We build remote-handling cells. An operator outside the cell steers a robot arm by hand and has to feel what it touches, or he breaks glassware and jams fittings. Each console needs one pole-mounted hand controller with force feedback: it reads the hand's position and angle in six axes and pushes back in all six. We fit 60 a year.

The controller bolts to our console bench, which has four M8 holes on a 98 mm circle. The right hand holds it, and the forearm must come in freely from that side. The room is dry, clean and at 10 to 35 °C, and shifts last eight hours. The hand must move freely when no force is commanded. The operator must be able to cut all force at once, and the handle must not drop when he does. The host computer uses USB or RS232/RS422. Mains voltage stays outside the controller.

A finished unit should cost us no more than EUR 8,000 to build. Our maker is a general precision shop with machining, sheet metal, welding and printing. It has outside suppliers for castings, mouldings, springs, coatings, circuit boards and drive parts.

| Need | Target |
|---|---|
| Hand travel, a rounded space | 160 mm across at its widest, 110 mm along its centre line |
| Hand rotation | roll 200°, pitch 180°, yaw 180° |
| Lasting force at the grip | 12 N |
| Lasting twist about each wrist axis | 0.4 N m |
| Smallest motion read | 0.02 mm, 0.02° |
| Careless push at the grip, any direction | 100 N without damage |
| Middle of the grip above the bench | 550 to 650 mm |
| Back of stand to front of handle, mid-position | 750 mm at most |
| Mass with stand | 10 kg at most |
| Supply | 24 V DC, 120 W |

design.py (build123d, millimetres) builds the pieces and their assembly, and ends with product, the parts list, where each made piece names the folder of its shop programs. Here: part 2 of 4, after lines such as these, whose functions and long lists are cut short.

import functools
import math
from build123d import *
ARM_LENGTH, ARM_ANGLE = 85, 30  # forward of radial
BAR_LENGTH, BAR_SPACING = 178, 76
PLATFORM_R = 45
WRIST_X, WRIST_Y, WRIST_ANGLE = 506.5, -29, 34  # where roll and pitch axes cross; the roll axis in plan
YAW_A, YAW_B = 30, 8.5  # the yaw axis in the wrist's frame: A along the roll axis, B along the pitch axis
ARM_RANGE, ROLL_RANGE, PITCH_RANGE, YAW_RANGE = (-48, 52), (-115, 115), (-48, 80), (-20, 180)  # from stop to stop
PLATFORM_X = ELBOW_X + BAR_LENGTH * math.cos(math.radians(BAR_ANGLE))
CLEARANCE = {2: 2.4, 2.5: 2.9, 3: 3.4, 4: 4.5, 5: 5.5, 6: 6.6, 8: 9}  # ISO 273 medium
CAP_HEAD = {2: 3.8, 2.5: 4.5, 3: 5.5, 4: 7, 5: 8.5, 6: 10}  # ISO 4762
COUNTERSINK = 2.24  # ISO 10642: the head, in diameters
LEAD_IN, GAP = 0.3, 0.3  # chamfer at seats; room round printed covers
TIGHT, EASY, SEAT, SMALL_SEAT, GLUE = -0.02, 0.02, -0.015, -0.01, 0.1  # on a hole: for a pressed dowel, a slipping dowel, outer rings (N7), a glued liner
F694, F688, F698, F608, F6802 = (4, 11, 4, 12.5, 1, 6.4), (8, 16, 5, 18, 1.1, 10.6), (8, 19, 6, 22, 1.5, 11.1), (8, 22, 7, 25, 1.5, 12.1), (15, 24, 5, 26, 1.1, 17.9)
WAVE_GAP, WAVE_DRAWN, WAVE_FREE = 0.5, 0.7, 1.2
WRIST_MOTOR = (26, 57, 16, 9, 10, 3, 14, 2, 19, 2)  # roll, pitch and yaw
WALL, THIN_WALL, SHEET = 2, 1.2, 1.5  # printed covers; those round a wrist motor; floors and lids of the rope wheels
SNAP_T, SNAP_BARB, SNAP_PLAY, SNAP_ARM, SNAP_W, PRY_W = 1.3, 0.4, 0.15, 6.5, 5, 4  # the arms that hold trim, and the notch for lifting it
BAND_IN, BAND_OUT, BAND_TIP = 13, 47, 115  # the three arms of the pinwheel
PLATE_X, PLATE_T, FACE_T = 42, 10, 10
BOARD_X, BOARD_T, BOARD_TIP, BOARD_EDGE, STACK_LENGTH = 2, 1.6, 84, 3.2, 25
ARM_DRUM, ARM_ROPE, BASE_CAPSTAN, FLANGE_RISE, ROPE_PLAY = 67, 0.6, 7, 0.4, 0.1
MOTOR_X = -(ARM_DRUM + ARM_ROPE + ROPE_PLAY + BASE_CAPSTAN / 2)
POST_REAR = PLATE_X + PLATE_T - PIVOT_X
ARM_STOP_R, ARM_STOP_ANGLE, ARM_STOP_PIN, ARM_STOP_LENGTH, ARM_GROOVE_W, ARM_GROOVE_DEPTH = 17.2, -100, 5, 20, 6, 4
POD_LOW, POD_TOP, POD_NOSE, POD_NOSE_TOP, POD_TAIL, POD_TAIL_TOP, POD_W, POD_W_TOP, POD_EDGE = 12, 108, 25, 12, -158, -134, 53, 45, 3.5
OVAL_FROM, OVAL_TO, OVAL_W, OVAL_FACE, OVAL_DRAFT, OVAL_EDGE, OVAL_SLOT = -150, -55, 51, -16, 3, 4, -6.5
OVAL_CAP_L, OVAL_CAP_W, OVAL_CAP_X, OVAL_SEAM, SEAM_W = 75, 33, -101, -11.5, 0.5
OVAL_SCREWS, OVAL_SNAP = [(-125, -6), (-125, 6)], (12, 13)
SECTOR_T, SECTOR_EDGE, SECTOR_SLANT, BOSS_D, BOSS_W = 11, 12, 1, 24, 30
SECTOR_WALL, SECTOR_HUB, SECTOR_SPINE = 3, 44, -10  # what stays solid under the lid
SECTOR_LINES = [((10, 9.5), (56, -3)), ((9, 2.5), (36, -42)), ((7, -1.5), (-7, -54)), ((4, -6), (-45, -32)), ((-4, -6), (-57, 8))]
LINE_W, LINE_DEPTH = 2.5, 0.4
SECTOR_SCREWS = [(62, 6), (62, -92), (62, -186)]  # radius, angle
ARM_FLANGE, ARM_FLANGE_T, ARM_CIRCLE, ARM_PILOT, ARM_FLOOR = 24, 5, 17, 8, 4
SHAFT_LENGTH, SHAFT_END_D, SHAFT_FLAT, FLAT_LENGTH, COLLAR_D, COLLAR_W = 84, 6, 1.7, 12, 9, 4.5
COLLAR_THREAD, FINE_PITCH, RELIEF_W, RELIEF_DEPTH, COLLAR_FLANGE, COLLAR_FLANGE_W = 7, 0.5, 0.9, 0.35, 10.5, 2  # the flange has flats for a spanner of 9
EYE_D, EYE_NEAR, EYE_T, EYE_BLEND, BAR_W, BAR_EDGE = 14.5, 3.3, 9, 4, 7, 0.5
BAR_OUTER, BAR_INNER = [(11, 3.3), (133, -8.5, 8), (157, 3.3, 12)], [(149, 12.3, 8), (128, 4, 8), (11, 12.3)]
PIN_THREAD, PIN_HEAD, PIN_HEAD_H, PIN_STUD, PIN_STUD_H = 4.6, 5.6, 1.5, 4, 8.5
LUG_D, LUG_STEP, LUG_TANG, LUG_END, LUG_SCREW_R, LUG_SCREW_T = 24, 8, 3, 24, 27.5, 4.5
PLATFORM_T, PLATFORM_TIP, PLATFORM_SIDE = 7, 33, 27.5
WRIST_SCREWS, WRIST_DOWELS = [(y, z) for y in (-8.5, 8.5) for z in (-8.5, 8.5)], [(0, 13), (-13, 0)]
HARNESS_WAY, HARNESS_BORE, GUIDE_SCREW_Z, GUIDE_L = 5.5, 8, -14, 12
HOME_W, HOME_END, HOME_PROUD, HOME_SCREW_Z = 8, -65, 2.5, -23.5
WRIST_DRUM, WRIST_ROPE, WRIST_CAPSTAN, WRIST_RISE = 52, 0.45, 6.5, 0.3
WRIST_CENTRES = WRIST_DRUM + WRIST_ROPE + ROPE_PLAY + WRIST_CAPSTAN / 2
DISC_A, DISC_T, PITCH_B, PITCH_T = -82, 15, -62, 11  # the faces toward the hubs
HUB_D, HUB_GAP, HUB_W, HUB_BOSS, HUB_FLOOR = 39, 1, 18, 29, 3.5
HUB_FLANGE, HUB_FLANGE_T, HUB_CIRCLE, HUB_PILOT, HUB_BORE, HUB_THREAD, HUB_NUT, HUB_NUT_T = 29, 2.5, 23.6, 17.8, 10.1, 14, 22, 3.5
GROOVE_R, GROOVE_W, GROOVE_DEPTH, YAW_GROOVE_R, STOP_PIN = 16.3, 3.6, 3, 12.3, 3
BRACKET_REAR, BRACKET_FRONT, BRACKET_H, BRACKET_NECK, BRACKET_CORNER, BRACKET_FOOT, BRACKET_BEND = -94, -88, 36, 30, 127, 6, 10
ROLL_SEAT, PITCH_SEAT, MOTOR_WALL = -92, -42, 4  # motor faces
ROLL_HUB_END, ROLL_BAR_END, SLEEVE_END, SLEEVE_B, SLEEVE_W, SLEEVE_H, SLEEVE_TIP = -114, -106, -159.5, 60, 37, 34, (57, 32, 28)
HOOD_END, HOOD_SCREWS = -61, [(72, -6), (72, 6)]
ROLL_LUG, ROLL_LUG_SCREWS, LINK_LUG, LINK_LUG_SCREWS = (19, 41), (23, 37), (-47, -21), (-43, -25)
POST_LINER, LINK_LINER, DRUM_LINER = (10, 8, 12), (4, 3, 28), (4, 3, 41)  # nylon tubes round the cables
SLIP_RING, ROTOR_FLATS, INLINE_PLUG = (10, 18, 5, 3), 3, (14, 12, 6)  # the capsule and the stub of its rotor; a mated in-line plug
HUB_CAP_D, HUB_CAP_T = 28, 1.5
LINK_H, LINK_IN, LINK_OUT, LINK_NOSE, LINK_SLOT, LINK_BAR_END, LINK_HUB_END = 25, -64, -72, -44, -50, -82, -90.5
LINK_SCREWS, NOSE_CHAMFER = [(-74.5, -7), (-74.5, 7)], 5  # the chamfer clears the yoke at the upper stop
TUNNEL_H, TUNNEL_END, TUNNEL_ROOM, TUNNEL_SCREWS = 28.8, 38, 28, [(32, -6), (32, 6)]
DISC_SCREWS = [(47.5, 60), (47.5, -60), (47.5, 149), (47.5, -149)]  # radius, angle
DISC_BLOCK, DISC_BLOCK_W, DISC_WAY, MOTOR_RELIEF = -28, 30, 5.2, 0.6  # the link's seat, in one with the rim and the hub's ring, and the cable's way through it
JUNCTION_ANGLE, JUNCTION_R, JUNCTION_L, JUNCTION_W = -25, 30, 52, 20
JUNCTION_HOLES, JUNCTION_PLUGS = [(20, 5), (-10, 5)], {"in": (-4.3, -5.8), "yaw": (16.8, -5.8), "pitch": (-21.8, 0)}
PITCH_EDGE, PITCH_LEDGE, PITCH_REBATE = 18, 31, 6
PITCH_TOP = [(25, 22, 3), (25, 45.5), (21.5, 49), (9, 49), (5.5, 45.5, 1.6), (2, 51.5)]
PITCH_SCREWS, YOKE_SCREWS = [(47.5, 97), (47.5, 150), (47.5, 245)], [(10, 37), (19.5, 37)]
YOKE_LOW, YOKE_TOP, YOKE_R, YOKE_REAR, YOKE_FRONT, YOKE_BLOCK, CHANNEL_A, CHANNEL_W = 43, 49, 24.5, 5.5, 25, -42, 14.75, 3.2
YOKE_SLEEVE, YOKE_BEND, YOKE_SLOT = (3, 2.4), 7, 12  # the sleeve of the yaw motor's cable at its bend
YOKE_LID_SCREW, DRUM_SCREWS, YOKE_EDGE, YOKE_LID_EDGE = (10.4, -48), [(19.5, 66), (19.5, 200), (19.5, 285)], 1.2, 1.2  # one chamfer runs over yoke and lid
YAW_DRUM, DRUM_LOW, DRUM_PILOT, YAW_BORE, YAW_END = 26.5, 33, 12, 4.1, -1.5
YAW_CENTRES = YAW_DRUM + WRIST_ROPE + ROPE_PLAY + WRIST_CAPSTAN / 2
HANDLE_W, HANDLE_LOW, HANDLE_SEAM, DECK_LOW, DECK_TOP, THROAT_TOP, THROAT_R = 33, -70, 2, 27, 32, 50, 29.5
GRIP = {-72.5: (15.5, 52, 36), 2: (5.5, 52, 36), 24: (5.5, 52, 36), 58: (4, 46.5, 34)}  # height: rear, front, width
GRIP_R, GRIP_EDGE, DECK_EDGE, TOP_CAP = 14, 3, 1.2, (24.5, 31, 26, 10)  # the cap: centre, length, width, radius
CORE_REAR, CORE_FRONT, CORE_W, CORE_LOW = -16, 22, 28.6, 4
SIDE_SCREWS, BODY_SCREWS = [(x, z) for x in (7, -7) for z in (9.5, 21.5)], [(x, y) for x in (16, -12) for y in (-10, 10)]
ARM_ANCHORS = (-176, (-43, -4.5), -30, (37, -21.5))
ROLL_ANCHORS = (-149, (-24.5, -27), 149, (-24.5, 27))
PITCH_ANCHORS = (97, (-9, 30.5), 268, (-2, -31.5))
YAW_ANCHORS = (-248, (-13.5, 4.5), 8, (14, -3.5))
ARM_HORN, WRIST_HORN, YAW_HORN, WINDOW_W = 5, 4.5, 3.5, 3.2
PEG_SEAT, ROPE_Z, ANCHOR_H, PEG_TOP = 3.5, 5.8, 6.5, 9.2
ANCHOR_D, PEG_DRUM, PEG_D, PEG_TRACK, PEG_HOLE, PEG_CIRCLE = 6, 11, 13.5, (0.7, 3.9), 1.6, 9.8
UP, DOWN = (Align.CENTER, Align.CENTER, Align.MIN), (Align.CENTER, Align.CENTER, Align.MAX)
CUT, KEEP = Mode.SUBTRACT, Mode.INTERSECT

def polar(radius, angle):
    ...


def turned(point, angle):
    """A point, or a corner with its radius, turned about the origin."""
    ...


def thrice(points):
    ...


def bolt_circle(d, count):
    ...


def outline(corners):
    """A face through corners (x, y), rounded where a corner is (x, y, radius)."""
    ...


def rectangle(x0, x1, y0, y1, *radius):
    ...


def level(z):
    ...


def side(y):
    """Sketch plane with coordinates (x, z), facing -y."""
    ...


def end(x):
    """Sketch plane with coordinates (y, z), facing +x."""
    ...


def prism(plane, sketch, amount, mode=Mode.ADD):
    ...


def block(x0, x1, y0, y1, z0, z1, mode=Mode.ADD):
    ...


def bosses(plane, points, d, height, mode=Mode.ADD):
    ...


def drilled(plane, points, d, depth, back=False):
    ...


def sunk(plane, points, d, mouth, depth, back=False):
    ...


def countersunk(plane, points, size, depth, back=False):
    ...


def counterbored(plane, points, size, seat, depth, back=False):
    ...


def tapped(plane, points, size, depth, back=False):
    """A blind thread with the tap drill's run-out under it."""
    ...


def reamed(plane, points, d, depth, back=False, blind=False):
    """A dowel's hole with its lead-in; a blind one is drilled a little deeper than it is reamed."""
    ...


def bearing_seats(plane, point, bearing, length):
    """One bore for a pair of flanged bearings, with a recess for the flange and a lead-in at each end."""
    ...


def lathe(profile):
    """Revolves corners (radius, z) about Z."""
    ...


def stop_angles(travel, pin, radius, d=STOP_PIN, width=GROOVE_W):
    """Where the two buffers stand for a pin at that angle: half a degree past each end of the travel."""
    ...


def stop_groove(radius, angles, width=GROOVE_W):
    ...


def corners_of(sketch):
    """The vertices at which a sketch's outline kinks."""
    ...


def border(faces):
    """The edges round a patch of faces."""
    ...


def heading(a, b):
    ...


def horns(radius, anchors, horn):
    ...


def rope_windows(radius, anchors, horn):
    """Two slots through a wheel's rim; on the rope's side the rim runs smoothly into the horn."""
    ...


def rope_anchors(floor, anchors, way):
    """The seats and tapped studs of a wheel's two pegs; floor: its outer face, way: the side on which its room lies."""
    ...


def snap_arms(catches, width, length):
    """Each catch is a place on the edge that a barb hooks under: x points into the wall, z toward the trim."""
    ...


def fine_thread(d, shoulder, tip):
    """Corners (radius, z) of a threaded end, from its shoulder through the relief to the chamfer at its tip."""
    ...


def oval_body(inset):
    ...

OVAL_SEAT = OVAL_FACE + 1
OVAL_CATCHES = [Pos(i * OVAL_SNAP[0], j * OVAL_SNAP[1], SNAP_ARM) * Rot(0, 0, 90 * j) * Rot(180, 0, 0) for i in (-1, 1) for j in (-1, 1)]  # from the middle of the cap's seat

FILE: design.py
def make_oval_housing():
    with BuildPart() as seam:
        block(OVAL_FROM, OVAL_TO, -OVAL_W, OVAL_W, OVAL_SEAM, OVAL_SEAM + SEAM_W)
        add(oval_body(SEAM_W), mode=CUT)
    with BuildPart() as oval:
        add(oval_body(0))
        add(seam.part, mode=CUT)
        add(oval_body(WALL), mode=CUT)
        bosses(level(OVAL_FACE + 1), OVAL_SCREWS, 9, BAND_IN - OVAL_FACE - 1)
        block(MOTOR_X, 0, -OVAL_W, OVAL_W, OVAL_SLOT, POD_TOP, CUT)
        block(POST_REAR - PLATE_T - GAP, POST_REAR + GAP, OVAL_W / 4, OVAL_W, POD_LOW - 3.5, POD_TOP, CUT)
        with BuildSketch(level(OVAL_FACE)):
            with Locations((OVAL_CAP_X, 0)):
                SlotOverall(OVAL_CAP_L + GAP, OVAL_CAP_W + GAP)
        extrude(amount=OVAL_SEAT - OVAL_FACE, mode=CUT)
        for catch in OVAL_CATCHES:
            plane = Plane(Pos(OVAL_CAP_X, 0, OVAL_SEAT) * catch)
            prism(plane, rectangle(0, 2 * WALL, -SNAP_W / 2 - 1, SNAP_W / 2 + 1), SNAP_ARM - 1)
            prism(plane, rectangle(-2 * SNAP_T, 0, -SNAP_W / 2 - GAP, SNAP_W / 2 + GAP), SNAP_ARM, CUT)
        counterbored(level(OVAL_FACE), OVAL_SCREWS, 3, BAND_IN - OVAL_FACE - 3, OVAL_W, back=True)
    return oval.part


def make_oval_cap():
    with BuildPart() as cap:
        with BuildSketch():
            SlotOverall(OVAL_CAP_L, OVAL_CAP_W)
            with Locations((-OVAL_CAP_L / 2, 0)):
                Rectangle(2, PRY_W, mode=CUT)
        extrude(amount=-SHEET)
        snap_arms(OVAL_CATCHES, SNAP_W, SNAP_ARM)
    return cap.part


def inside_edge(edge, length, width):
    """A strip along the arm's straight edge, which leaves the elbow's boss at a slant."""
    return Pos(ARM_LENGTH, 0) * Rot(0, 0, -SECTOR_SLANT) * rectangle(-length, 0, edge - width, edge)


def sector_outline(radius, edge=SECTOR_EDGE):
    with BuildSketch() as plan:
        Circle(radius)
        add(inside_edge(edge, 2 * ARM_LENGTH, 2 * ARM_LENGTH), mode=KEEP)
    return plan.sketch


def sector_lines(short=0):
    """short: how much of each is left off at the hub."""
    with BuildSketch() as lines:
        for a, b in SECTOR_LINES:
            a = tuple(Vector(a) + Vector(polar(short, heading(a, b))))[:2]
            with Locations(Location(((a[0] + b[0]) / 2, (a[1] + b[1]) / 2), heading(a, b))):
                SlotCenterToCenter(math.dist(a, b), LINE_W)
    return lines.sketch


def make_sector_arm():
    top, lid, flange = SECTOR_T / 2, SHEET - SECTOR_T / 2, ARM_DRUM + FLANGE_RISE
    screws = [polar(*p) for p in SECTOR_SCREWS]
    with BuildSketch() as neck:
        add(sector_outline(flange))
        add(inside_edge(SECTOR_EDGE, ARM_LENGTH, BOSS_D - 2))
        with Locations((ARM_LENGTH, 0)):
            Circle(BOSS_D / 2)
        fillet([v for v in neck.vertices() if abs(v.Y - 2 + BOSS_D / 2) < 0.5], 4)
    with BuildSketch() as pocket:
        add(sector_outline(ARM_DRUM - SECTOR_WALL, SECTOR_EDGE - SECTOR_WALL))
        Circle(SECTOR_HUB / 2, mode=CUT)
        add(Rot(0, 0, SECTOR_SCREWS[1][1]) * rectangle(0, ARM_DRUM, -3, 3), mode=CUT)
        add(rectangle(-ARM_DRUM, -58, -4, 2 * SECTOR_EDGE), mode=CUT)
        add(rectangle(0, ARM_DRUM, SECTOR_SPINE, 2 * SECTOR_EDGE), mode=CUT)
        with Locations(*horns(ARM_DRUM, ARM_ANCHORS, ARM_HORN)):
            Circle(ARM_HORN, mode=CUT)
        fillet(corners_of(pocket), 2.6)
    with BuildPart() as arm:
        prism(level(top), neck.sketch, -SHEET)
        prism(level(lid), sector_outline(ARM_DRUM), top - lid)
        prism(level(lid), neck.sketch & rectangle(ARM_DRUM - 10, 2 * ARM_DRUM, -16, 2 * SECTOR_EDGE), top - lid)
        bosses(level(-BOSS_W / 2), [(ARM_LENGTH, 0)], BOSS_D, BOSS_W)
        prism(level(lid), pocket.sketch, top - SHEET - lid, CUT)
        prism(level(lid), rope_windows(ARM_DRUM, ARM_ANCHORS, ARM_HORN), 5, CUT)
        prism(level(top), sector_lines(8), -LINE_DEPTH, CUT)
        rope_anchors(top, ARM_ANCHORS, -1)
        bearing_seats(level(BOSS_W / 2), (ARM_LENGTH, 0), F698, BOSS_W)
        sunk(level(top), [(0, 0)], ARM_PILOT, ARM_PILOT + 2 * LEAD_IN, SECTOR_T)
        counterbored(level(lid), bolt_circle(ARM_CIRCLE, 4), 3, top - ARM_FLOOR - lid, SECTOR_T, back=True)
        reamed(level(top), [polar(ARM_STOP_R, ARM_STOP_ANGLE)], ARM_STOP_PIN + TIGHT, SECTOR_T)
        tapped(level(lid), screws, 2, 5.2, back=True)
    return arm.part


def make_sector_lid():
    with BuildPart() as lid:
        prism(level(0), sector_outline(ARM_DRUM + FLANGE_RISE), SHEET)
        prism(level(0), sector_lines(), LINE_DEPTH, CUT)
        countersunk(level(0), [polar(*p) for p in SECTOR_SCREWS], 2, SHEET, back=True)
    return lid.part


PEG_H = PEG_TOP - PEG_SEAT
PEG = [(ANCHOR_D / 2 + 0.05, 0), (PEG_D / 2, 0), (PEG_D / 2, PEG_TRACK[0]), (PEG_DRUM / 2, PEG_TRACK[0]), (PEG_DRUM / 2, PEG_TRACK[1]), (PEG_D / 2, PEG_TRACK[1]), (PEG_D / 2, PEG_H),
       (0, PEG_H), (0, ANCHOR_H - PEG_SEAT + 0.2), (ANCHOR_D / 2 + 0.05, ANCHOR_H - PEG_SEAT + 0.2)]


def make_rope_tensioner():
    """The spanner's two holes break into the track; one of them takes the rope's crimped stop."""
    with BuildPart() as peg:
        lathe(PEG)
        countersunk(level(PEG_H), [(0, 0)], 3, PEG_H)
        drilled(level(PEG_H), bolt_circle(PEG_CIRCLE, 2), PEG_HOLE, PEG_H)
    return peg.part


SEAT_END = BOSS_W / 2 + WAVE_GAP
COLLAR_END = SEAT_END + COLLAR_W
CROSS_SHAFT = [(0, -SHAFT_LENGTH / 2), (SHAFT_END_D / 2 - 0.4, -SHAFT_LENGTH / 2), (SHAFT_END_D / 2, 0.4 - SHAFT_LENGTH / 2), (SHAFT_END_D / 2, -COLLAR_END), (COLLAR_D / 2, -COLLAR_END),
               (COLLAR_D / 2, -BOSS_W / 2 - 1), (COLLAR_FLANGE / 2, -BOSS_W / 2 - 1), (COLLAR_FLANGE / 2, -BOSS_W / 2), (F698[0] / 2, -BOSS_W / 2), (F698[0] / 2, SEAT_END - 0.4), (F698[0] / 2 - 0.1, SEAT_END),
               *fine_thread(COLLAR_THREAD, SEAT_END, COLLAR_END + 0.5), (SHAFT_END_D / 2, SHAFT_LENGTH / 2 - 0.4), (SHAFT_END_D / 2 - 0.4, SHAFT_LENGTH / 2), (0, SHAFT_LENGTH / 2)]
PIN_PLACES = (-BAR_SPACING / 2, BAR_SPACING / 2)


def make_cross_shaft():
    with BuildPart() as shaft:
        lathe(CROSS_SHAFT)
        block(-3, 3, SHAFT_FLAT, 3, SHAFT_LENGTH / 2 - FLAT_LENGTH, SHAFT_LENGTH / 2, CUT)
        block(-3, 3, SHAFT_FLAT, 3, -SHAFT_LENGTH / 2, FLAT_LENGTH - SHAFT_LENGTH / 2, CUT)
        drilled(side(SHAFT_FLAT), [(0, z) for z in PIN_PLACES], 3, SHAFT_END_D, back=True)
    return shaft.part


def ring(outside, bore, width):
    with BuildPart() as part:
        Cylinder(outside / 2, width, align=UP)
        Hole(bore / 2)
    return part.part


COLLAR = [(COLLAR_THREAD / 2, 0), (COLLAR_FLANGE / 2, 0), (COLLAR_FLANGE / 2, COLLAR_FLANGE_W), (COLLAR_D / 2, COLLAR_FLANGE_W), (COLLAR_D / 2, COLLAR_W), (COLLAR_THREAD / 2, COLLAR_W)]
COLLAR_LAND = 0.5
EYE_SPACER = (PIN_HEAD, F694[0] + TIGHT, EYE_NEAR - SHAFT_FLAT)  # pressed on the pin, it keeps pin and washer in the eye


def make_shaft_collar():
    with BuildPart() as collar:
        lathe(COLLAR)
        for way in (-1, 1):
            block(-COLLAR_D, COLLAR_D, *sorted((way * COLLAR_D / 2, way * COLLAR_D)), COLLAR_LAND, COLLAR_FLANGE_W, CUT)
    return collar.part


def make_eye_spacer():
    return ring(*EYE_SPACER)


def make_cranked_bar():
    """Along x from the elbow's shaft to the platform's; y points inward."""
    near, far, over = EYE_NEAR, EYE_NEAR + EYE_T, EYE_D / 2 + 1
    with BuildPart() as bar:
        with BuildSketch(side(far + 1)) as plan:
            add(rectangle(0, BAR_LENGTH, -BAR_W / 2, BAR_W / 2))
            with Locations((0, 0), (BAR_LENGTH, 0)):
                Circle(EYE_D / 2)
            fillet([v for v in plan.vertices() if abs(abs(v.Y) - BAR_W / 2) < 0.01], EYE_BLEND)
        extrude(amount=3 * EYE_T)
        prism(level(-over), outline([(-over, near), *BAR_OUTER, (BAR_LENGTH + over, near), (BAR_LENGTH + over, far), *BAR_INNER, (-over, far)]), 2 * over, KEEP)
        for way in (-1, 1):
            chamfer(border(f for f in bar.faces() if way * f.normal_at().Y > 0.5), BAR_EDGE)
        for x in (0, BAR_LENGTH):
            bearing_seats(side(near), (x, 0), F694, EYE_T)
    return bar.part


PIN_JOURNAL = EYE_NEAR - SHAFT_FLAT + EYE_T + WAVE_GAP
PIN_LENGTH = PIN_JOURNAL + PIN_THREAD


def pin_profile(stud):
    """The head's underside is z = 0; the journal's shoulder seats on the cross shaft's flat."""
    head = [(PIN_HEAD / 2, PIN_HEAD_H), (PIN_STUD / 2, PIN_HEAD_H), (PIN_STUD / 2, stud), (0, stud)] if stud else [(PIN_HEAD / 2, PIN_HEAD_H), (0, PIN_HEAD_H)]
    return [(0, -PIN_LENGTH), *fine_thread(3, -PIN_JOURNAL, -PIN_LENGTH)[::-1], (F694[0] / 2, -PIN_JOURNAL), (F694[0] / 2, 0), (PIN_HEAD / 2, 0), *head]


SLOT_W, SLOT_DEPTH = 1, 0.8


def bar_pin(stud):
    top = stud or PIN_HEAD_H
    with BuildPart() as pin:
        lathe(pin_profile(stud))
        block(-SLOT_W / 2, SLOT_W / 2, -PIN_HEAD, PIN_HEAD, top - SLOT_DEPTH, top, CUT)
    return pin.part


def make_bar_pin():
    return bar_pin(0)


def make_stud_pin():
    return bar_pin(PIN_STUD_H)


# ================================================================ platform
def make_platform_lug():
    """About its cross shaft: x forward, y inward."""
    r, ledge = LUG_D / 2, PLATFORM_R - PLATFORM_TIP
    with BuildPart() as lug:
        with BuildSketch():
            Circle(r)
            add(outline([polar(r, 140), (0, 0), (r, 0), (r, ledge), (LUG_STEP, ledge), (LUG_STEP, LUG_END), (LUG_TANG, LUG_END), (LUG_TANG, r / math.sin(math.radians(140)) + LUG_TANG * math.tan(math.radians(50)), 3)]))
        extrude(amount=BOSS_W / 2, both=True)
        bearing_seats(level(BOSS_W / 2), (0, 0), F698, BOSS_W)
        tapped(end(LUG_STEP), [(PLATFORM_R - LUG_SCREW_R, way * LUG_SCREW_T) for way in (-1, 1)], 3, 5.8)
    return lug.part


LUG_SCREWS = thrice([(way * LUG_SCREW_T, LUG_SCREW_R) for way in (-1, 1)])


def make_platform_plate():
    """z runs forward from its rear face."""
    corner = (PLATFORM_SIDE - PLATFORM_TIP / 2) / math.sin(math.radians(60))
    with BuildPart() as plate:
        prism(level(0), outline(thrice([(corner, PLATFORM_TIP, 1.5), (-corner, PLATFORM_TIP, 1.5)])), PLATFORM_T)
        countersunk(level(PLATFORM_T), LUG_SCREWS, 3, PLATFORM_T)
        countersunk(level(0), WRIST_SCREWS, 3, PLATFORM_T, back=True)
        reamed(level(PLATFORM_T), WRIST_DOWELS, 3 + EASY, PLATFORM_T)
        drilled(level(PLATFORM_T), [(0, 0)], HARNESS_BORE, PLATFORM_T)
        drilled(level(PLATFORM_T), [(0, GUIDE_SCREW_Z), (0, HOME_SCREW_Z)], 3, PLATFORM_T)
    return plate.part


def make_homing_pin():
    front, back = PLATFORM_T + HOME_PROUD, HOME_PROUD + 1
    with BuildPart() as pin:
        prism(end(-HOME_W / 2), outline([(HOME_SCREW_Z + 4.5, PLATFORM_T), (HOME_SCREW_Z + 4.5, front), (HOME_END + 2, front), (HOME_END, front - 2), (HOME_END, back + 2), (HOME_END + 2, back),
                                         (-PLATFORM_SIDE, back), (-PLATFORM_SIDE, PLATFORM_T)]), HOME_W)
        countersunk(level(front), [(0, HOME_SCREW_Z)], 3, HOME_PROUD)
    return pin.part


def make_harness_guide():
    with BuildPart() as guide:
        prism(level(0), rectangle(-4.8, 4.8, GUIDE_SCREW_Z - 5, 5, 1.5), -GUIDE_L)
        Cylinder(HARNESS_BORE / 2 - 0.2, PLATFORM_T + BRACKET_FOOT + 0.5, align=UP)
        sunk(level(-GUIDE_L), [(0, 0)], HARNESS_WAY, 7.5, 3 * GUIDE_L, back=True)
        counterbored(level(-GUIDE_L), [(0, GUIDE_SCREW_Z)], 3, GUIDE_L - 3, GUIDE_L, back=True)
    return guide.part


# ================================================================ wrist: x is A, y is B
PLATFORM_FRONT = PLATFORM_X + LUG_STEP + PLATFORM_T
FOOT = Plane((*turned((PLATFORM_FRONT - WRIST_X, -WRIST_Y), -WRIST_ANGLE), 0), (*polar(1, 90 - WRIST_ANGLE), 0), (*polar(1, -WRIST_ANGLE), 0))  # the platform's front face
# Each wheel's own frame: z = 0 on its face toward the hub, +z through the bearings.
ROLL_WHEEL = Plane((DISC_A, 0, 0), (0, 1, 0), (-1, 0, 0))
PITCH_WHEEL = side(PITCH_B)
ROLL_PIN, PITCH_PIN, YAW_PIN = 180, 190, -40  # where each wheel carries its stop pin
ROLL_STOPS, PITCH_STOPS = stop_angles(ROLL_RANGE, ROLL_PIN, GROOVE_R), stop_angles(PITCH_RANGE, PITCH_PIN, GROOVE_R)
YAW_STOPS = stop_angles((-YAW_RANGE[1], -YAW_RANGE[0]), YAW_PIN + WRIST_ANGLE, YAW_GROOVE_R)
ROLL_MOTOR_SCREWS = [(WRIST_CENTRES, way * WRIST_MOTOR[8] / 2) for way in (-1, 1)]
PITCH_MOTOR_SCREWS = [(-b, z) for b, z in ROLL_MOTOR_SCREWS]
LUG_H, LUG_OUT = 5.5, 5  # the rib under each cover that takes its screws


def wrist_hub(wheel, stops):
    bearing_seats(wheel.offset(HUB_GAP + HUB_W), (0, 0), F6802, HUB_W)
    prism(wheel.offset(HUB_GAP), stop_groove(GROOVE_R, stops), GROOVE_DEPTH, CUT)


def make_wrist_bracket():
    half, low = BRACKET_H / 2, WALL + 0.1 - BRACKET_NECK / 2
    foot = lambda y, x: tuple(FOOT.from_local_coords((y, 0, x)))[:2]
    toe = foot(-half, BRACKET_FOOT)
    crotch = (BRACKET_REAR, toe[1] + (BRACKET_REAR - toe[0]) / math.tan(math.radians(WRIST_ANGLE)), BRACKET_BEND)
    with BuildPart() as bracket:
        prism(level(-half), outline([(BRACKET_FRONT, 2 * WRIST_CENTRES - 30), (BRACKET_FRONT, BRACKET_CORNER, 5), foot(half + 1, 0), foot(-half, 0), toe, crotch, (BRACKET_REAR, 2 * WRIST_CENTRES - 30)]), BRACKET_H)
        with BuildSketch(FOOT):
            add(rectangle(-2 * half, 0, -BRACKET_H, BRACKET_H))
            Circle(half, mode=CUT)
        extrude(amount=BRACKET_FOOT, mode=CUT)
        with BuildSketch(end(BRACKET_REAR)) as web:
            add(outline([(0, -BRACKET_NECK / 2), (40, -BRACKET_NECK / 2, 20), (52, -half, 20), (90, -half), (90, half), (52, half, 20), (40, BRACKET_NECK / 2, 20), (0, BRACKET_NECK / 2)]))
            Circle(HUB_D / 2)
            fillet([v for v in web.vertices() if 5 < v.X < HUB_D / 2], 4)
        extrude(amount=BRACKET_FRONT - BRACKET_REAR)
        bosses(end(BRACKET_FRONT), [(0, 0)], HUB_D, DISC_A - HUB_GAP - BRACKET_FRONT)
        bosses(ROLL_WHEEL.offset(HUB_GAP), [(0, 0)], HUB_BOSS, HUB_W)
        prism(end(BRACKET_REAR), rectangle(*ROLL_LUG, low, low + LUG_H, 1), -LUG_OUT)
        wrist_hub(ROLL_WHEEL, ROLL_STOPS)
        drilled(end(BRACKET_REAR), [(WRIST_CENTRES, 0)], WRIST_MOTOR[0] + 0.6, ROLL_SEAT - BRACKET_REAR, back=True)
        sunk(end(ROLL_SEAT), [(WRIST_CENTRES, 0)], WRIST_MOTOR[4], WRIST_MOTOR[4] + 2 * LEAD_IN, MOTOR_WALL, back=True)
        drilled(end(BRACKET_FRONT), ROLL_MOTOR_SCREWS + HOOD_SCREWS, CLEARANCE[2], BRACKET_FRONT - BRACKET_REAR)
        drilled(level(low), [(BRACKET_REAR - LUG_OUT / 2, b) for b in ROLL_LUG_SCREWS], 2, LUG_H, back=True)
        drilled(FOOT, WRIST_SCREWS, 3, BRACKET_FOOT + 1.5, back=True)
        reamed(FOOT, WRIST_DOWELS, 3 + TIGHT, BRACKET_FOOT + 1, back=True)
        drilled(FOOT, [(0, 0)], HARNESS_BORE, BRACKET_FOOT + 1, back=True)
    return bracket.part


def taper(plane, sections, edge):
    """A drafted body through sections (offset along the plane's normal, sketch), its far edge rounded."""
    with BuildPart() as body:
        loft([plane.offset(z) * sketch for z, sketch in sections], ruled=True)
        fillet(body.edges().group_by(Axis(plane.origin, plane.z_dir))[-1], edge)
    return body.part


def disc(d):
    return Face(Wire.make_circle(d / 2))


def hub_cover(wheel, start, hub_end, bar_end, bar, inset):
    """A hub's dome with the bar that runs off from it, in the wheel's frame; bar: (from, to, height)."""
    x0, x1, height = bar
    with BuildPart() as body:
        add(taper(wheel, [(start, disc(HUB_D - 2 * inset)), (hub_end - 1.25 * inset, disc(HUB_D - 2 - 2 * inset))], 4.2 - inset))
        add(taper(wheel, [(z, rectangle(x0 + inset, x1 - inset, inset - height / 2, height / 2 - inset, 3.2 - inset)) for z in (start, bar_end - inset)], 3 - inset))
    return body.part


def rotor_fork(wheel, roof):
    """Two springy prongs under a hub's dome that keep the slip ring's rotor from turning."""
    for way in (-1, 1):
        prism(wheel.offset(roof - 2), rectangle(-2, 2, *sorted((way * (ROTOR_FLATS / 2 + EASY), way * (ROTOR_FLATS / 2 + 1.8)))), SLIP_RING[1] + 2.8 - roof)


def make_roll_cover():
    start = DISC_A - BRACKET_REAR

    def body(inset, thin):
        with BuildPart() as solid:
            add(hub_cover(ROLL_WHEEL, start, DISC_A - ROLL_HUB_END, DISC_A - ROLL_BAR_END, (0, SLEEVE_B, BRACKET_NECK), inset))
            sections = [(start, SLEEVE_B, SLEEVE_W, SLEEVE_H), (DISC_A - SLEEVE_END - thin, *SLEEVE_TIP)]
            add(taper(ROLL_WHEEL, [(z, rectangle(b - w / 2 + thin, b + w / 2 - thin, thin - h / 2, h / 2 - thin, 10 - thin)) for z, b, w, h in sections], 5 - thin))
        return solid.part

    with BuildPart() as cover:
        add(body(0, 0))
        add(body(WALL, THIN_WALL), mode=CUT)
        rotor_fork(ROLL_WHEEL, DISC_A - ROLL_HUB_END)
        drilled(end(ROLL_HUB_END), [(0, 0)], HUB_CAP_D + GAP, 1, back=True)
        block(BRACKET_REAR - 5, BRACKET_REAR, SLEEVE_B + 5, SLEEVE_B + SLEEVE_W, 1.5, 11, CUT)  # the harness's way in
        countersunk(level(-BRACKET_NECK / 2), [(BRACKET_REAR - LUG_OUT / 2, b) for b in ROLL_LUG_SCREWS], 2, WALL + 0.05, back=True)
    return cover.part


def make_capstan_hood():
    def body(inset):
        plan = rectangle(SLEEVE_B - SLEEVE_W / 2 + inset, SLEEVE_B + SLEEVE_W / 2 + 1 - inset, inset - BRACKET_NECK / 2, BRACKET_NECK / 2 - inset, 14 - inset)
        return taper(end(0), [(BRACKET_FRONT, plan), (HOOD_END - inset, plan)], 4 - inset)

    with BuildPart() as hood:
        add(body(0))
        add(body(WALL), mode=CUT)
        bosses(end(BRACKET_FRONT), HOOD_SCREWS, 5.5, HOOD_END - BRACKET_FRONT - WALL + 0.5)
        drilled(end(BRACKET_FRONT), HOOD_SCREWS, 1.7, 8, back=True)
        bosses(end(BRACKET_FRONT), [(0, 0)], 2 * WRIST_DRUM + 4, DISC_A + DISC_T + 1.5 - BRACKET_FRONT, CUT)
    return hood.part


def make_hub_cap():
    with BuildPart() as cap:
        Cylinder(HUB_CAP_D / 2, HUB_CAP_T, align=UP)
    return cap.part


HUB_SHOULDER = HUB_GAP + HUB_W + WAVE_GAP
HUB_END = HUB_SHOULDER + HUB_NUT_T
HUB_SHAFT = [(HUB_BORE / 2 + 1.5, -HUB_FLOOR - HUB_FLANGE_T), (HUB_FLANGE / 2, -HUB_FLOOR - HUB_FLANGE_T), (HUB_FLANGE / 2, -HUB_FLOOR), (HUB_PILOT / 2 - 0.01, -HUB_FLOOR), (HUB_PILOT / 2 - 0.01, HUB_GAP - LEAD_IN),
             (HUB_PILOT / 2 - 0.01 - LEAD_IN, HUB_GAP), (F6802[0] / 2, HUB_GAP), (F6802[0] / 2, HUB_SHOULDER - 0.4), (F6802[0] / 2 - 0.1, HUB_SHOULDER), *fine_thread(HUB_THREAD, HUB_SHOULDER, HUB_END),
             (HUB_BORE / 2 + 0.5, HUB_END), (HUB_BORE / 2, HUB_END - 0.5), (HUB_BORE / 2, 1.5 - HUB_FLOOR - HUB_FLANGE_T)]
HUB_SCREWS, NUT_HOLES = bolt_circle(HUB_CIRCLE, 4), bolt_circle(18, 2)
HUB_NUT_PROFILE = [(HUB_THREAD / 2, 0), (HUB_NUT / 2, 0), (HUB_NUT / 2, HUB_NUT_T - 0.5), (HUB_NUT / 2 - 0.5, HUB_NUT_T), (HUB_THREAD / 2, HUB_NUT_T)]


def make_hub_shaft():
    with BuildPart() as shaft:
        lathe(HUB_SHAFT)
        drilled(level(-HUB_FLOOR), HUB_SCREWS, CLEARANCE[3], HUB_FLANGE_T)
    return shaft.part


def make_hub_nut():
    with BuildPart() as nut:
        lathe(HUB_NUT_PROFILE)
        drilled(level(HUB_NUT_T), NUT_HOLES, 2, 2)
    return nut.part


def wheel_hub(pin):
    """A wrist wheel's seat for its hub shaft, and the hole of its stop pin."""
    sunk(level(-HUB_FLOOR), [(0, 0)], HUB_PILOT, HUB_PILOT + 2 * LEAD_IN, HUB_FLOOR, back=True)
    drilled(level(0), HUB_SCREWS, 3, HUB_FLOOR)
    reamed(level(0), [polar(GROOVE_R, pin)], STOP_PIN + TIGHT, HUB_FLOOR)


NOTCH = rectangle(-2 * WRIST_DRUM, PITCH_SEAT, -LINK_H / 2 - 0.02, LINK_H / 2 + 0.02)
JUNCTION = Rot(0, 0, JUNCTION_ANGLE) * Pos(0, JUNCTION_R, -ANCHOR_H) * Rot(0, 180, 0)
JUNCTION_SCREWS = [turned((-x, JUNCTION_R + y), JUNCTION_ANGLE) for x, y in JUNCTION_HOLES]


def make_roll_disc():
    lid, screws = SHEET - DISC_T, [polar(*p) for p in DISC_SCREWS]
    with BuildSketch() as pocket:
        Circle(WRIST_DRUM - 2.5)
        add(rectangle(-WRIST_DRUM, DISC_BLOCK, -DISC_BLOCK_W / 2, DISC_BLOCK_W / 2), mode=CUT)
        with Locations(*screws[:2]):
            Circle(3.2, mode=CUT)
        with Locations(*horns(WRIST_DRUM, ROLL_ANCHORS, WRIST_HORN)):
            Circle(WRIST_HORN, mode=CUT)
        add(rectangle(-WRIST_DRUM, PITCH_SEAT + 5, -screws[2][1], screws[2][1]), mode=CUT)
        fillet(corners_of(pocket), 2.6)
    with BuildPart() as wheel:
        Cylinder(WRIST_DRUM + WRIST_RISE, SHEET, align=DOWN)
        Cylinder(WRIST_DRUM, -lid, align=DOWN)
        prism(level(lid), pocket.sketch, -lid - SHEET, CUT)
        with BuildSketch() as bridge:  # carries the link's loads to a ring round the shaft's flange
            Circle(HUB_D / 2)
            add(rectangle(DISC_BLOCK - 3, 0, -DISC_BLOCK_W / 2, DISC_BLOCK_W / 2))
            fillet([v for v in corners_of(bridge) if v.X > DISC_BLOCK], 6)
        extrude(amount=-ANCHOR_H)
        drilled(level(lid), [(0, 0)], HUB_FLANGE + 0.5, -lid - HUB_FLOOR, back=True)
        prism(level(0), NOTCH, -DISC_T, CUT)
        drilled(level(0), [(PITCH_SEAT - 1, way * (LINK_H / 2 - 1)) for way in (-1, 1)], 3.2, DISC_T)  # the notch's corners are relieved for the link
        block(PITCH_SEAT, DISC_BLOCK, -DISC_WAY / 2, DISC_WAY / 2, lid, -ANCHOR_H, CUT)
        block(PITCH_SEAT, DISC_BLOCK, -DISC_WAY, DISC_WAY, lid, lid + MOTOR_RELIEF, CUT)  # clears the pitch motor
        with BuildSketch(level(lid)):
            for way in (-1, 1):
                add(rectangle(-WRIST_DRUM, DISC_BLOCK, *sorted((way * DISC_BLOCK_W / 2, way * screws[2][1]))))
            add(rope_windows(WRIST_DRUM, ROLL_ANCHORS, WRIST_HORN))
            with Locations(*horns(WRIST_DRUM, ROLL_ANCHORS, WRIST_HORN)):
                Circle(WRIST_HORN, mode=CUT)
        extrude(amount=-lid - HUB_FLOOR, mode=CUT)
        rope_anchors(0, ROLL_ANCHORS, -1)
        bosses(level(0), JUNCTION_SCREWS, ANCHOR_D, -ANCHOR_H)
        tapped(level(-ANCHOR_H), JUNCTION_SCREWS, 2, 4.2, back=True)
        wheel_hub(ROLL_PIN)
        drilled(level(lid), [polar(GROOVE_R, ROLL_PIN)], 2 * STOP_PIN, -lid - HUB_FLOOR, back=True)
        tapped(level(lid), screws, 2, 5.2, back=True)
        tapped(end(PITCH_SEAT), [(z, DISC_A - a) for a, z in LINK_SCREWS], 4, 10.6, back=True)
    return wheel.part

def make_disc_lid():
    """Slotted for the link and the pitch motor, so that it lifts off with the tunnel."""
    with BuildPart() as lid:
        with BuildSketch():
            Circle(WRIST_DRUM + WRIST_RISE)
            add(rectangle(-2 * WRIST_DRUM, 0, -LINK_H / 2 - 0.2, LINK_H / 2 + 0.2), mode=CUT)
            add(rectangle(PITCH_SEAT - 0.2, TUNNEL_ROOM, THIN_WALL - TUNNEL_H / 2, TUNNEL_H / 2 - THIN_WALL), mode=CUT)
            with Locations(*TUNNEL_SCREWS):
                Circle(CLEARANCE[2] / 2, mode=CUT)
        extrude(amount=SHEET)
        countersunk(level(0), [polar(*p) for p in DISC_SCREWS], 2, SHEET, back=True)
    return lid.part


def make_junction_board():
    with BuildPart() as board:
        with BuildSketch():
            Rectangle(JUNCTION_L, JUNCTION_W)
            with Locations(*JUNCTION_HOLES):
                Circle(1.1, mode=CUT)
        extrude(amount=BOARD_T)
    return board.part


def make_motor_tunnel():
    face = DISC_A + DISC_T

    def section(inset):
        with BuildSketch() as sketch:
            with Locations((-WRIST_CENTRES, 0)):
                Circle(TUNNEL_H / 2 - inset)
            add(rectangle(face, -WRIST_CENTRES, inset - TUNNEL_H / 2, TUNNEL_H / 2 - inset))
            add(rectangle(face, 0, -TUNNEL_H, TUNNEL_H), mode=KEEP)
        return sketch.sketch

    with BuildPart() as tunnel:
        prism(side(TUNNEL_END), section(0), TUNNEL_END - PITCH_SEAT - GAP)
        fillet([e for e in tunnel.edges().group_by(Axis.Y)[-1] if e.center().X > face + 1], 5)
        prism(side(TUNNEL_ROOM), section(THIN_WALL), TUNNEL_END - PITCH_SEAT, CUT)
        drilled(end(face), TUNNEL_SCREWS, 1.7, 7, back=True)
    return tunnel.part


def make_elbow_link():
    half, low, inner = LINK_H / 2, WALL + 0.1 - LINK_H / 2, PITCH_B - HUB_GAP
    with BuildPart() as link:
        with BuildSketch(side(LINK_IN)) as web:
            add(rectangle(DISC_A, 0, -half, half))
            Circle(HUB_D / 2)
            fillet([v for v in web.vertices() if -HUB_D / 2 < v.X < -5], 4)
        extrude(amount=LINK_IN - LINK_OUT)
        nose = [(DISC_A, -half), (LINK_NOSE, -half), (LINK_NOSE, half - NOSE_CHAMFER), (LINK_NOSE - NOSE_CHAMFER, half), (DISC_A, half)]
        prism(side(PITCH_SEAT), outline(nose), PITCH_SEAT - LINK_IN)
        block(-WRIST_CENTRES, LINK_NOSE, LINK_IN, LINK_SLOT, -half, half, CUT)
        bosses(side(inner), [(0, 0)], HUB_D, inner - LINK_IN)
        bosses(side(inner), [(0, 0)], HUB_BOSS, HUB_W)
        prism(side(LINK_OUT), rectangle(*LINK_LUG, low, low + LUG_H, 1), LUG_OUT)
        wrist_hub(PITCH_WHEEL, PITCH_STOPS)
        seat = PITCH_SEAT - MOTOR_WALL - LINK_OUT
        sunk(side(PITCH_SEAT), [(-WRIST_CENTRES, 0)], WRIST_MOTOR[4], WRIST_MOTOR[4] + 2 * LEAD_IN, PITCH_SEAT - LINK_OUT, back=True)
        counterbored(side(LINK_OUT), PITCH_MOTOR_SCREWS, 2, seat, PITCH_SEAT - LINK_OUT)
        counterbored(side(LINK_OUT), LINK_SCREWS, 4, 4.5, PITCH_SEAT - LINK_OUT)
        drilled(side(LINK_OUT), [(LINK_SCREWS[0][0], 0)], LINK_LINER[0] + GLUE, PITCH_SEAT - LINK_OUT)
        drilled(level(low), [(a, LINK_OUT - LUG_OUT / 2) for a in LINK_LUG_SCREWS], 2, LUG_H, back=True)
    return link.part


def make_link_cover():
    sizes = (PITCH_WHEEL, PITCH_B - LINK_OUT, PITCH_B - LINK_HUB_END, PITCH_B - LINK_BAR_END, (DISC_A, 0, LINK_H))
    with BuildPart() as cover:
        add(hub_cover(*sizes, 0))
        add(hub_cover(*sizes, WALL), mode=CUT)
        rotor_fork(PITCH_WHEEL, PITCH_B - LINK_HUB_END)
        drilled(side(LINK_HUB_END), [(0, 0)], HUB_CAP_D + GAP, 1)
        countersunk(level(-LINK_H / 2), [(a, LINK_OUT - LUG_OUT / 2) for a in LINK_LUG_SCREWS], 2, WALL + 0.05, back=True)
    return cover.part


def pitch_outline(radius, inset=0.0):
    """The pitch sector under and behind the yoke."""
    with BuildSketch() as plan:
        Circle(radius)
        add(outline([(-60, -60), (PITCH_EDGE - inset, -60), (PITCH_EDGE - inset, PITCH_LEDGE - inset), (YOKE_REAR - inset, PITCH_LEDGE - inset), (YOKE_REAR - inset, 45.5), (2 - inset, 51.5), (2 - inset, 60), (-60, 60)]), mode=KEEP)
    return plan.sketch


def make_pitch_sector():
    lid, screws = SHEET - PITCH_T, [polar(*p) for p in PITCH_SCREWS]
    with BuildSketch() as pocket:
        Circle(WRIST_DRUM - 2.5)
        add(outline([(-60, -60), (PITCH_EDGE - 2, -60), (PITCH_EDGE - 2, PITCH_LEDGE - 3), (YOKE_REAR - 3, PITCH_LEDGE - 3), (YOKE_REAR - 3, 60), (-60, 60)]), mode=KEEP)
        with Locations(*screws[1:]):
            Circle(3.2, mode=CUT)
        with Locations(*horns(WRIST_DRUM, PITCH_ANCHORS, WRIST_HORN)):
            Circle(WRIST_HORN, mode=CUT)
        add(rectangle(screws[0][0], YOKE_REAR, screws[0][1] - 2, 60), mode=CUT)
        fillet([v for v in corners_of(pocket) if v.Y < PITCH_LEDGE or v.X < screws[0][0]], 2.6)
        fillet(corners_of(pocket), 1.6)
    with BuildPart() as wheel:
        prism(level(0), pitch_outline(WRIST_DRUM + WRIST_RISE), -SHEET)
        prism(level(0), pitch_outline(WRIST_DRUM), lid)
        head = outline([(PITCH_EDGE - 4, 8), *PITCH_TOP[:-2], (YOKE_REAR, 45.5), (0, 45.5), (0, 8)])
        prism(level(0), head, -PITCH_REBATE)
        prism(level(0), head & rectangle(0, 30, 0, PITCH_LEDGE), lid)
        prism(level(lid), pocket.sketch, -lid - SHEET, CUT)
        prism(level(0), outline([(PITCH_EDGE - 1, -HUB_D / 2), (PITCH_EDGE - 1, HUB_D / 2), (-HUB_D / 2, HUB_D / 2, HUB_D / 2 - 0.5), (-HUB_D / 2, -HUB_D / 2, HUB_D / 2 - 0.5)]), -HUB_FLOOR)
        prism(level(lid), rope_windows(WRIST_DRUM, PITCH_ANCHORS, WRIST_HORN), 5, CUT)
        drilled(level(0), [(YOKE_REAR + 0.2, 47)], 3.2, PITCH_T)  # the notch's root is round
        drilled(level(lid), [(YOKE_REAR + 1, PITCH_LEDGE + 1)], 4, -lid - PITCH_REBATE, back=True)
        block(CHANNEL_A - CHANNEL_W / 2, CHANNEL_A + CHANNEL_W / 2, PITCH_LEDGE - 8, PITCH_LEDGE, lid, -PITCH_REBATE, CUT)
        rope_anchors(0, PITCH_ANCHORS, -1)
        wheel_hub(PITCH_PIN)
        tapped(level(lid), screws, 2, 5.2, back=True)
        countersunk(level(0), YOKE_SCREWS, 4, PITCH_REBATE)
    return wheel.part


def make_pitch_lid():
    with BuildPart() as lid:
        prism(level(0), pitch_outline(WRIST_DRUM + WRIST_RISE, 0.2), SHEET)
        countersunk(level(0), [polar(*p) for p in PITCH_SCREWS], 2, SHEET, back=True)
    return lid.part


YOKE_END = PITCH_B + PITCH_REBATE
YOKE_DRUM_SCREWS = [(YAW_A + x, YAW_B + y) for x, y in (polar(*p) for p in DRUM_SCREWS)]


def yoke_outline(inset=0.0):
    with BuildSketch() as plan:
        add(rectangle(YOKE_REAR + inset, YOKE_FRONT - inset, YOKE_END, YAW_B))
        with Locations((YAW_A, YAW_B)):
            Circle(YOKE_R - inset)
        fillet(plan.vertices().sort_by_distance((YOKE_FRONT, YAW_B - YOKE_R))[0], 4 + inset)
    return plan.sketch


def yoke_rim(part):
    return [e for e in part.edges().group_by(Axis.Z)[-1] if e.center().Y > YOKE_END + 1]


def yoke_channel():
    with BuildLine() as way:
        FilletPolyline((CHANNEL_A, YOKE_END), (CHANNEL_A, YAW_B - YAW_A + CHANNEL_A), (YAW_A, YAW_B), radius=15)
    return way.wire()


def make_yaw_yoke():
    top, way = YOKE_TOP - SHEET, yoke_channel()
    with BuildSketch() as channel:
        SlotArc(way, CHANNEL_W)
    with BuildPart() as yoke:
        prism(level(YOKE_LOW), yoke_outline(), top - YOKE_LOW)
        chamfer(yoke_rim(yoke), YOKE_EDGE)
        block(YOKE_REAR, YOKE_FRONT, YOKE_END, YOKE_BLOCK, PITCH_LEDGE, YOKE_LOW)
        prism(level(top), channel.sketch, -CHANNEL_W, CUT)
        with BuildSketch(level(PITCH_LEDGE)):
            with Locations((CHANNEL_A, YOKE_END)):
                SlotCenterToCenter(YOKE_SLOT, CHANNEL_W, rotation=90)
        extrude(amount=YOKE_TOP, mode=CUT)
        sunk(level(YOKE_LOW), [(YAW_A, YAW_B)], DRUM_PILOT, DRUM_PILOT + 2 * LEAD_IN, top - YOKE_LOW, back=True)
        drilled(level(top), YOKE_DRUM_SCREWS, CLEARANCE[2], top - YOKE_LOW)
        tapped(level(top), [YOKE_LID_SCREW], 2, 5.2)
        drilled(side(YOKE_END), YOKE_SCREWS, 4, YOKE_BLOCK - YOKE_END)
    return yoke.part


def make_yoke_lid():
    with BuildPart() as lid:
        prism(level(0), yoke_outline(YOKE_EDGE), SHEET)
        chamfer(yoke_rim(lid), YOKE_LID_EDGE)
        countersunk(level(SHEET), YOKE_DRUM_SCREWS + [YOKE_LID_SCREW], 2, SHEET)
    return lid.part


YAW_SHOULDER = CORE_LOW - WAVE_GAP
DRUM_PROFILE = [(YAW_BORE / 2, YAW_END), *fine_thread(COLLAR_THREAD, YAW_SHOULDER, YAW_END)[::-1], (F688[0] / 2 - 0.1, YAW_SHOULDER), (F688[0] / 2, YAW_SHOULDER + 0.4),
                (F688[0] / 2, DECK_TOP), (F688[5] / 2 - 0.1, DECK_TOP), (F688[5] / 2 - 0.1, DRUM_LOW),
                (YAW_DRUM + WRIST_RISE, DRUM_LOW), (YAW_DRUM + WRIST_RISE, DRUM_LOW + 1), (YAW_DRUM, DRUM_LOW + 1), (YAW_DRUM, YOKE_LOW - 1), (YAW_DRUM + WRIST_RISE, YOKE_LOW - 1), (YAW_DRUM + WRIST_RISE, YOKE_LOW),
                (DRUM_PILOT / 2 - 0.01, YOKE_LOW), (DRUM_PILOT / 2 - 0.01, YOKE_LOW + 1.2), (YAW_BORE / 2 + 2, YOKE_LOW + 1.2), (YAW_BORE / 2, YOKE_LOW - 0.8)]


def make_yaw_drum():
    """The fixed drum that the yaw capstan runs round, in one with the hollow shaft that carries the handle."""
    screws, floor = [polar(*p) for p in DRUM_SCREWS], DRUM_LOW + HUB_FLOOR
    with BuildSketch() as pocket:
        Circle(YAW_DRUM - 4)
        with Locations(*screws):
            Circle(3.2, mode=CUT)
        with Locations(*horns(YAW_DRUM, YAW_ANCHORS, YAW_HORN)):
            Circle(YAW_HORN, mode=CUT)
        fillet(corners_of(pocket), 1.6)
        Circle(DRUM_PILOT / 2 + 0.5, mode=CUT)
    with BuildPart() as drum:
        lathe(DRUM_PROFILE)
        prism(level(floor), pocket.sketch, YOKE_LOW - floor, CUT)
        prism(level(floor + 1.5), rope_windows(YAW_DRUM, YAW_ANCHORS, YAW_HORN), YOKE_LOW - floor, CUT)
        rope_anchors(DRUM_LOW, YAW_ANCHORS, 1)
        tapped(level(YOKE_LOW), screws, 2, 4.8)
        drilled(level(floor), [polar(YAW_GROOVE_R, YAW_PIN)], STOP_PIN + TIGHT, HUB_FLOOR)
    return drum.part


# ================================================================ handle
YAW_MOTOR_SCREWS = [(-YAW_CENTRES, way * WRIST_MOTOR[8] / 2) for way in (-1, 1)]


def handle_plan(inset=0.0):
    half = HANDLE_W / 2 - inset
    with BuildSketch() as plan:
        with Locations((-YAW_CENTRES, 0)):
            Circle(half)
        add(rectangle(-YAW_CENTRES, THROAT_R + 4, -half, half))
    return plan.sketch


def grip_section(z, inset):
    rear, front, width = GRIP[z]
    return rectangle(rear + inset, front - inset, inset - width / 2, width / 2 - inset, GRIP_R - inset)


def make_handle_frame():
    with BuildPart() as frame:
        prism(level(DECK_LOW), handle_plan() & (disc(2 * THROAT_R - 2 * GAP) + rectangle(-60, 0, -30, 30)), DECK_TOP - DECK_LOW)
        chamfer(frame.edges().group_by(Axis.Z)[-1], DECK_EDGE)
        prism(level(CORE_LOW), rectangle(CORE_REAR, CORE_FRONT, -CORE_W / 2, CORE_W / 2, 2), DECK_LOW - CORE_LOW)
        bearing_seats(level(DECK_TOP), (0, 0), F688, DECK_TOP - CORE_LOW)
        prism(level(DECK_TOP), stop_groove(YAW_GROOVE_R, YAW_STOPS), -GROOVE_DEPTH, CUT)
        sunk(level(DECK_LOW), [(-YAW_CENTRES, 0)], WRIST_MOTOR[4], WRIST_MOTOR[4] + 2 * LEAD_IN, DECK_TOP - DECK_LOW, back=True)
        countersunk(level(DECK_TOP), YAW_MOTOR_SCREWS, 2, DECK_TOP - DECK_LOW)
        tapped(level(CORE_LOW), BODY_SCREWS, 3, 6, back=True)
        tapped(side(-CORE_W / 2), SIDE_SCREWS, 3, 4.8)
        tapped(side(CORE_W / 2), SIDE_SCREWS, 3, 4.8, back=True)
    return frame.part


def side_countersinks(points):
    countersunk(side(-HANDLE_W / 2), points, 3, WALL + 0.1)
    countersunk(side(HANDLE_W / 2), points, 3, WALL + 0.1, back=True)


def make_handle_head():
    _, low, mid, top = GRIP
    with BuildPart() as room:
        loft([level(z) * grip_section(z, WALL) for z in (low, mid)] + [level(top - 4) * grip_section(top, WALL + 0.2)], ruled=True)
        bosses(level(DECK_LOW), [(0, 0)], 2 * (THROAT_R + WALL), top, CUT)
        prism(level(low), handle_plan(WALL), DECK_LOW - low)
    with BuildPart() as head:
        loft([level(z) * grip_section(z, 0) for z in (low, mid, top)], ruled=True)
        fillet(head.edges().group_by(Axis.Z)[-1], GRIP_EDGE)
        prism(level(low), handle_plan() & rectangle(0.1, 60, -30, 30), DECK_LOW - low)
        add(room.part, mode=CUT)
        bosses(level(DECK_LOW), [(0, 0)], 2 * THROAT_R, THROAT_TOP - DECK_LOW, CUT)
        x, length, width, radius = TOP_CAP
        prism(level(top), rectangle(x - length / 2, x + length / 2, -width / 2, width / 2, radius), -1, CUT)
        side_countersinks(SIDE_SCREWS[:2])
    return head.part


def make_handle_back():
    with BuildPart() as back:
        with BuildSketch(level(HANDLE_SEAM)):
            add(handle_plan())
            add(handle_plan(WALL), mode=CUT)
            add(rectangle(-60, -0.1, -30, 30), mode=KEEP)
        extrude(amount=DECK_LOW - HANDLE_SEAM)
        side_countersinks(SIDE_SCREWS[2:])
    return back.part


def make_handle_body():
    bottom, seam = list(GRIP)[:2]

    def body(inset):
        with BuildPart() as solid:
            add(taper(Plane.XY.reverse(), [(0.1 - seam, grip_section(seam, inset)), (-bottom - inset, grip_section(bottom, inset))], GRIP_EDGE - inset))
            add(taper(Plane.XY.reverse(), [(z, handle_plan(inset).face()) for z in (0.1 - seam, -HANDLE_LOW - inset)], GRIP_EDGE - inset))
        return solid.part

    with BuildSketch() as ribs:  # a pillar on the wall round each screw, and a web across the grip
        for x, y in BODY_SCREWS:
            add(rectangle(x - 4.5, x + 4.5, *sorted((math.copysign(abs(y) - 4.5, y), 3 * y)), 4))
        add(rectangle(BODY_SCREWS[0][0] - WALL / 2, BODY_SCREWS[0][0] + WALL / 2, -HANDLE_W, HANDLE_W))
    with BuildSketch() as spigot:  # enters the head and the back, and seats on the frame
        add(handle_plan(WALL + 0.15) + grip_section(seam, WALL + 0.15))
        add(handle_plan(2 * WALL) + grip_section(seam, 2 * WALL), mode=CUT)
        add(rectangle(CORE_REAR, 60, -30, 30), mode=KEEP)
        add(ribs.sketch & handle_plan(WALL + 0.15))
    with BuildPart() as filling:
        prism(level(seam), ribs.sketch, bottom - seam)
        prism(level(seam), rectangle(CORE_REAR, 60, -30, 30) - handle_plan(2 * WALL) - grip_section(seam, 2 * WALL), -3)
        add(body(WALL), mode=KEEP)
    with BuildPart() as shell:
        add(body(0))
        add(body(WALL), mode=CUT)
        add(filling.part)
        prism(level(seam - 1), spigot.sketch, CORE_LOW - seam + 1)
        counterbored(level(bottom), BODY_SCREWS, 3, CORE_LOW - 3 - bottom, CORE_LOW - bottom, back=True)
        for way in (-1, 1):  # the seam line of the head runs on down the sides
            block(-0.3, 0.3, *sorted((way * (HANDLE_W / 2 - 0.4), way * HANDLE_W)), HANDLE_LOW + GRIP_EDGE, seam, CUT)
    return shell.part


def make_handle_cap():
    _, length, width, radius = TOP_CAP
    with BuildPart() as cap:
        with BuildSketch():
            RectangleRounded(length - GAP, width - GAP, radius)
        extrude(amount=2)
        fillet(cap.edges().group_by(Axis.Z)[-1], 0.9)
    return cap.part


# ================================================================ bought parts
def socket(z, across, depth):
    with BuildSketch(level(z)) as hexagon:
        RegularPolygon(across / 2, 6, major_radius=False)
    extrude(hexagon.sketch, -depth, mode=CUT)


KEY = {2: 1.5, 3: 2.5, 4: 3, 5: 4, 6: 5}


def shank(size, length):
    return [(0, -length), (0.38 * size, -length), (size / 2, 0.12 * size - length)]


@functools.cache
def make_cap_screw(size, length):
    """ISO 4762"""
    head = CAP_HEAD[size] / 2
    with BuildPart() as screw:
        lathe([*shank(size, length), (size / 2, 0), (head, 0), (head, 0.9 * size), (head - 0.08 * size, size), (0, size)])
        socket(size, KEY[size], 0.55 * size)
    return screw.part


@functools.cache
def make_countersunk_screw(size, length):
    """ISO 10642"""
    head = COUNTERSINK * size / 2
    with BuildPart() as screw:
        lathe([*shank(size, length), (size / 2, size / 2 - head), (head, 0), (0, 0)])
        socket(0, 0.63 * size, 0.44 * size)
    return screw.part


def make_set_screw(size, length):
    """ISO 4026"""
    with BuildPart() as screw:
        lathe([*shank(size, length), (size / 2, 0), (0, 0)])
        socket(0, size / 2 - 0.05, 0.39 * length)
    return screw.part


def make_tapping_screw(length):
    """ST2.2 with a pan head"""
    with BuildPart() as screw:
        lathe([(0, -length), (0.2, -length), (1.1, 1.76 - length), (1.1, 0), (2.1, 0), (2.1, 1.06), (1.4, 1.83), (0, 1.83)])
    return screw.part


def make_dowel(d, length):
    """ISO 2338, or hardened to ISO 8734"""
    with BuildPart() as dowel:
        Cylinder(d / 2, length, align=UP)
        chamfer(dowel.edges().filter_by(GeomType.CIRCLE), d / 10)
    return dowel.part


def make_thin_nut(size, across, height):
    """ISO 4035"""
    with BuildPart() as nut:
        with BuildSketch():
            RegularPolygon(across / 2, 6, major_radius=False)
            Circle(size / 2, mode=CUT)
        extrude(amount=height)
    return nut.part


def make_insert():
    with BuildPart() as insert:
        Cylinder(2, 4, align=DOWN)
        Hole(1.5)
    return insert.part


def make_standoff(length):
    """Hexagon of 5.5 with an M3 stud under z = 0 and an M3 hole in its top."""
    with BuildPart() as standoff:
        with BuildSketch():
            RegularPolygon(2.75, 6, major_radius=False)
        extrude(amount=length)
        Cylinder(1.5, 6, align=DOWN)
        drilled(level(length), [(0, 0)], 3, 8)
    return standoff.part


def balls(bearing, more=0.0):
    """The row of balls as one rib, from the inner ring's land: corners (radius, z)."""
    r, z = bearing[5] / 2, -bearing[2] / 2
    return [(r + more, z - 0.8 - more), (r + 0.8 + more, z - 0.8 - more), (r + 0.8 + more, z + 0.8 + more), (r + more, z + 0.8 + more)]


def make_outer_ring(bearing):
    """The flange's face is z = 0."""
    _, outside, width, flange, rim, land = bearing
    with BuildPart() as outer:
        lathe([(land / 2 + 0.2, 0), (flange / 2, 0), (flange / 2, -rim), (outside / 2, -rim), (outside / 2, 0.2 - width), (outside / 2 - 0.2, -width), (land / 2 + 0.2, -width),
               *((max(r, land / 2 + 0.2), z) for r, z in balls(bearing, 0.03))])
    return outer.part


def make_inner_ring(bearing):
    with BuildPart() as inner:
        lathe([(bearing[0] / 2, 0), (bearing[0] / 2, -bearing[2]), (bearing[5] / 2, -bearing[2]), *balls(bearing), (bearing[5] / 2, 0)])
    return inner.part


def motor_holes(motor):
    return bolt_circle(*motor[8:])


def make_motor(motor):
    """Case, encoder and its socket; the mounting face is z = 0 and the shaft points to +z."""
    d, length, encoder, encoder_length, pilot, shaft, _, screw, _, _ = motor
    with BuildPart() as case:
        Cylinder(d / 2, length, align=DOWN)
        chamfer(case.edges().filter_by(GeomType.CIRCLE), 0.5)
        bosses(level(-length), [(0, 0)], encoder, -encoder_length)
        block(0, encoder / 2 + 1.5, -encoder / 5, encoder / 5, -length - encoder_length + 1, -length - 1)
        Cylinder(pilot / 2 - 0.02, 1, align=UP)
        drilled(level(1), [(0, 0)], shaft + 0.06, length - 2)
        drilled(level(0), motor_holes(motor), screw, 5)
    return case.part


def make_motor_shaft(motor):
    _, length, _, _, _, d, reach, *_ = motor
    with BuildPart() as shaft:
        bosses(level(3.05 - length), [(0, 0)], d, length + reach - 3.05)
        block(d / 2 - d / 12, d, -d, d, 1.5, reach, CUT)
    return shaft.part
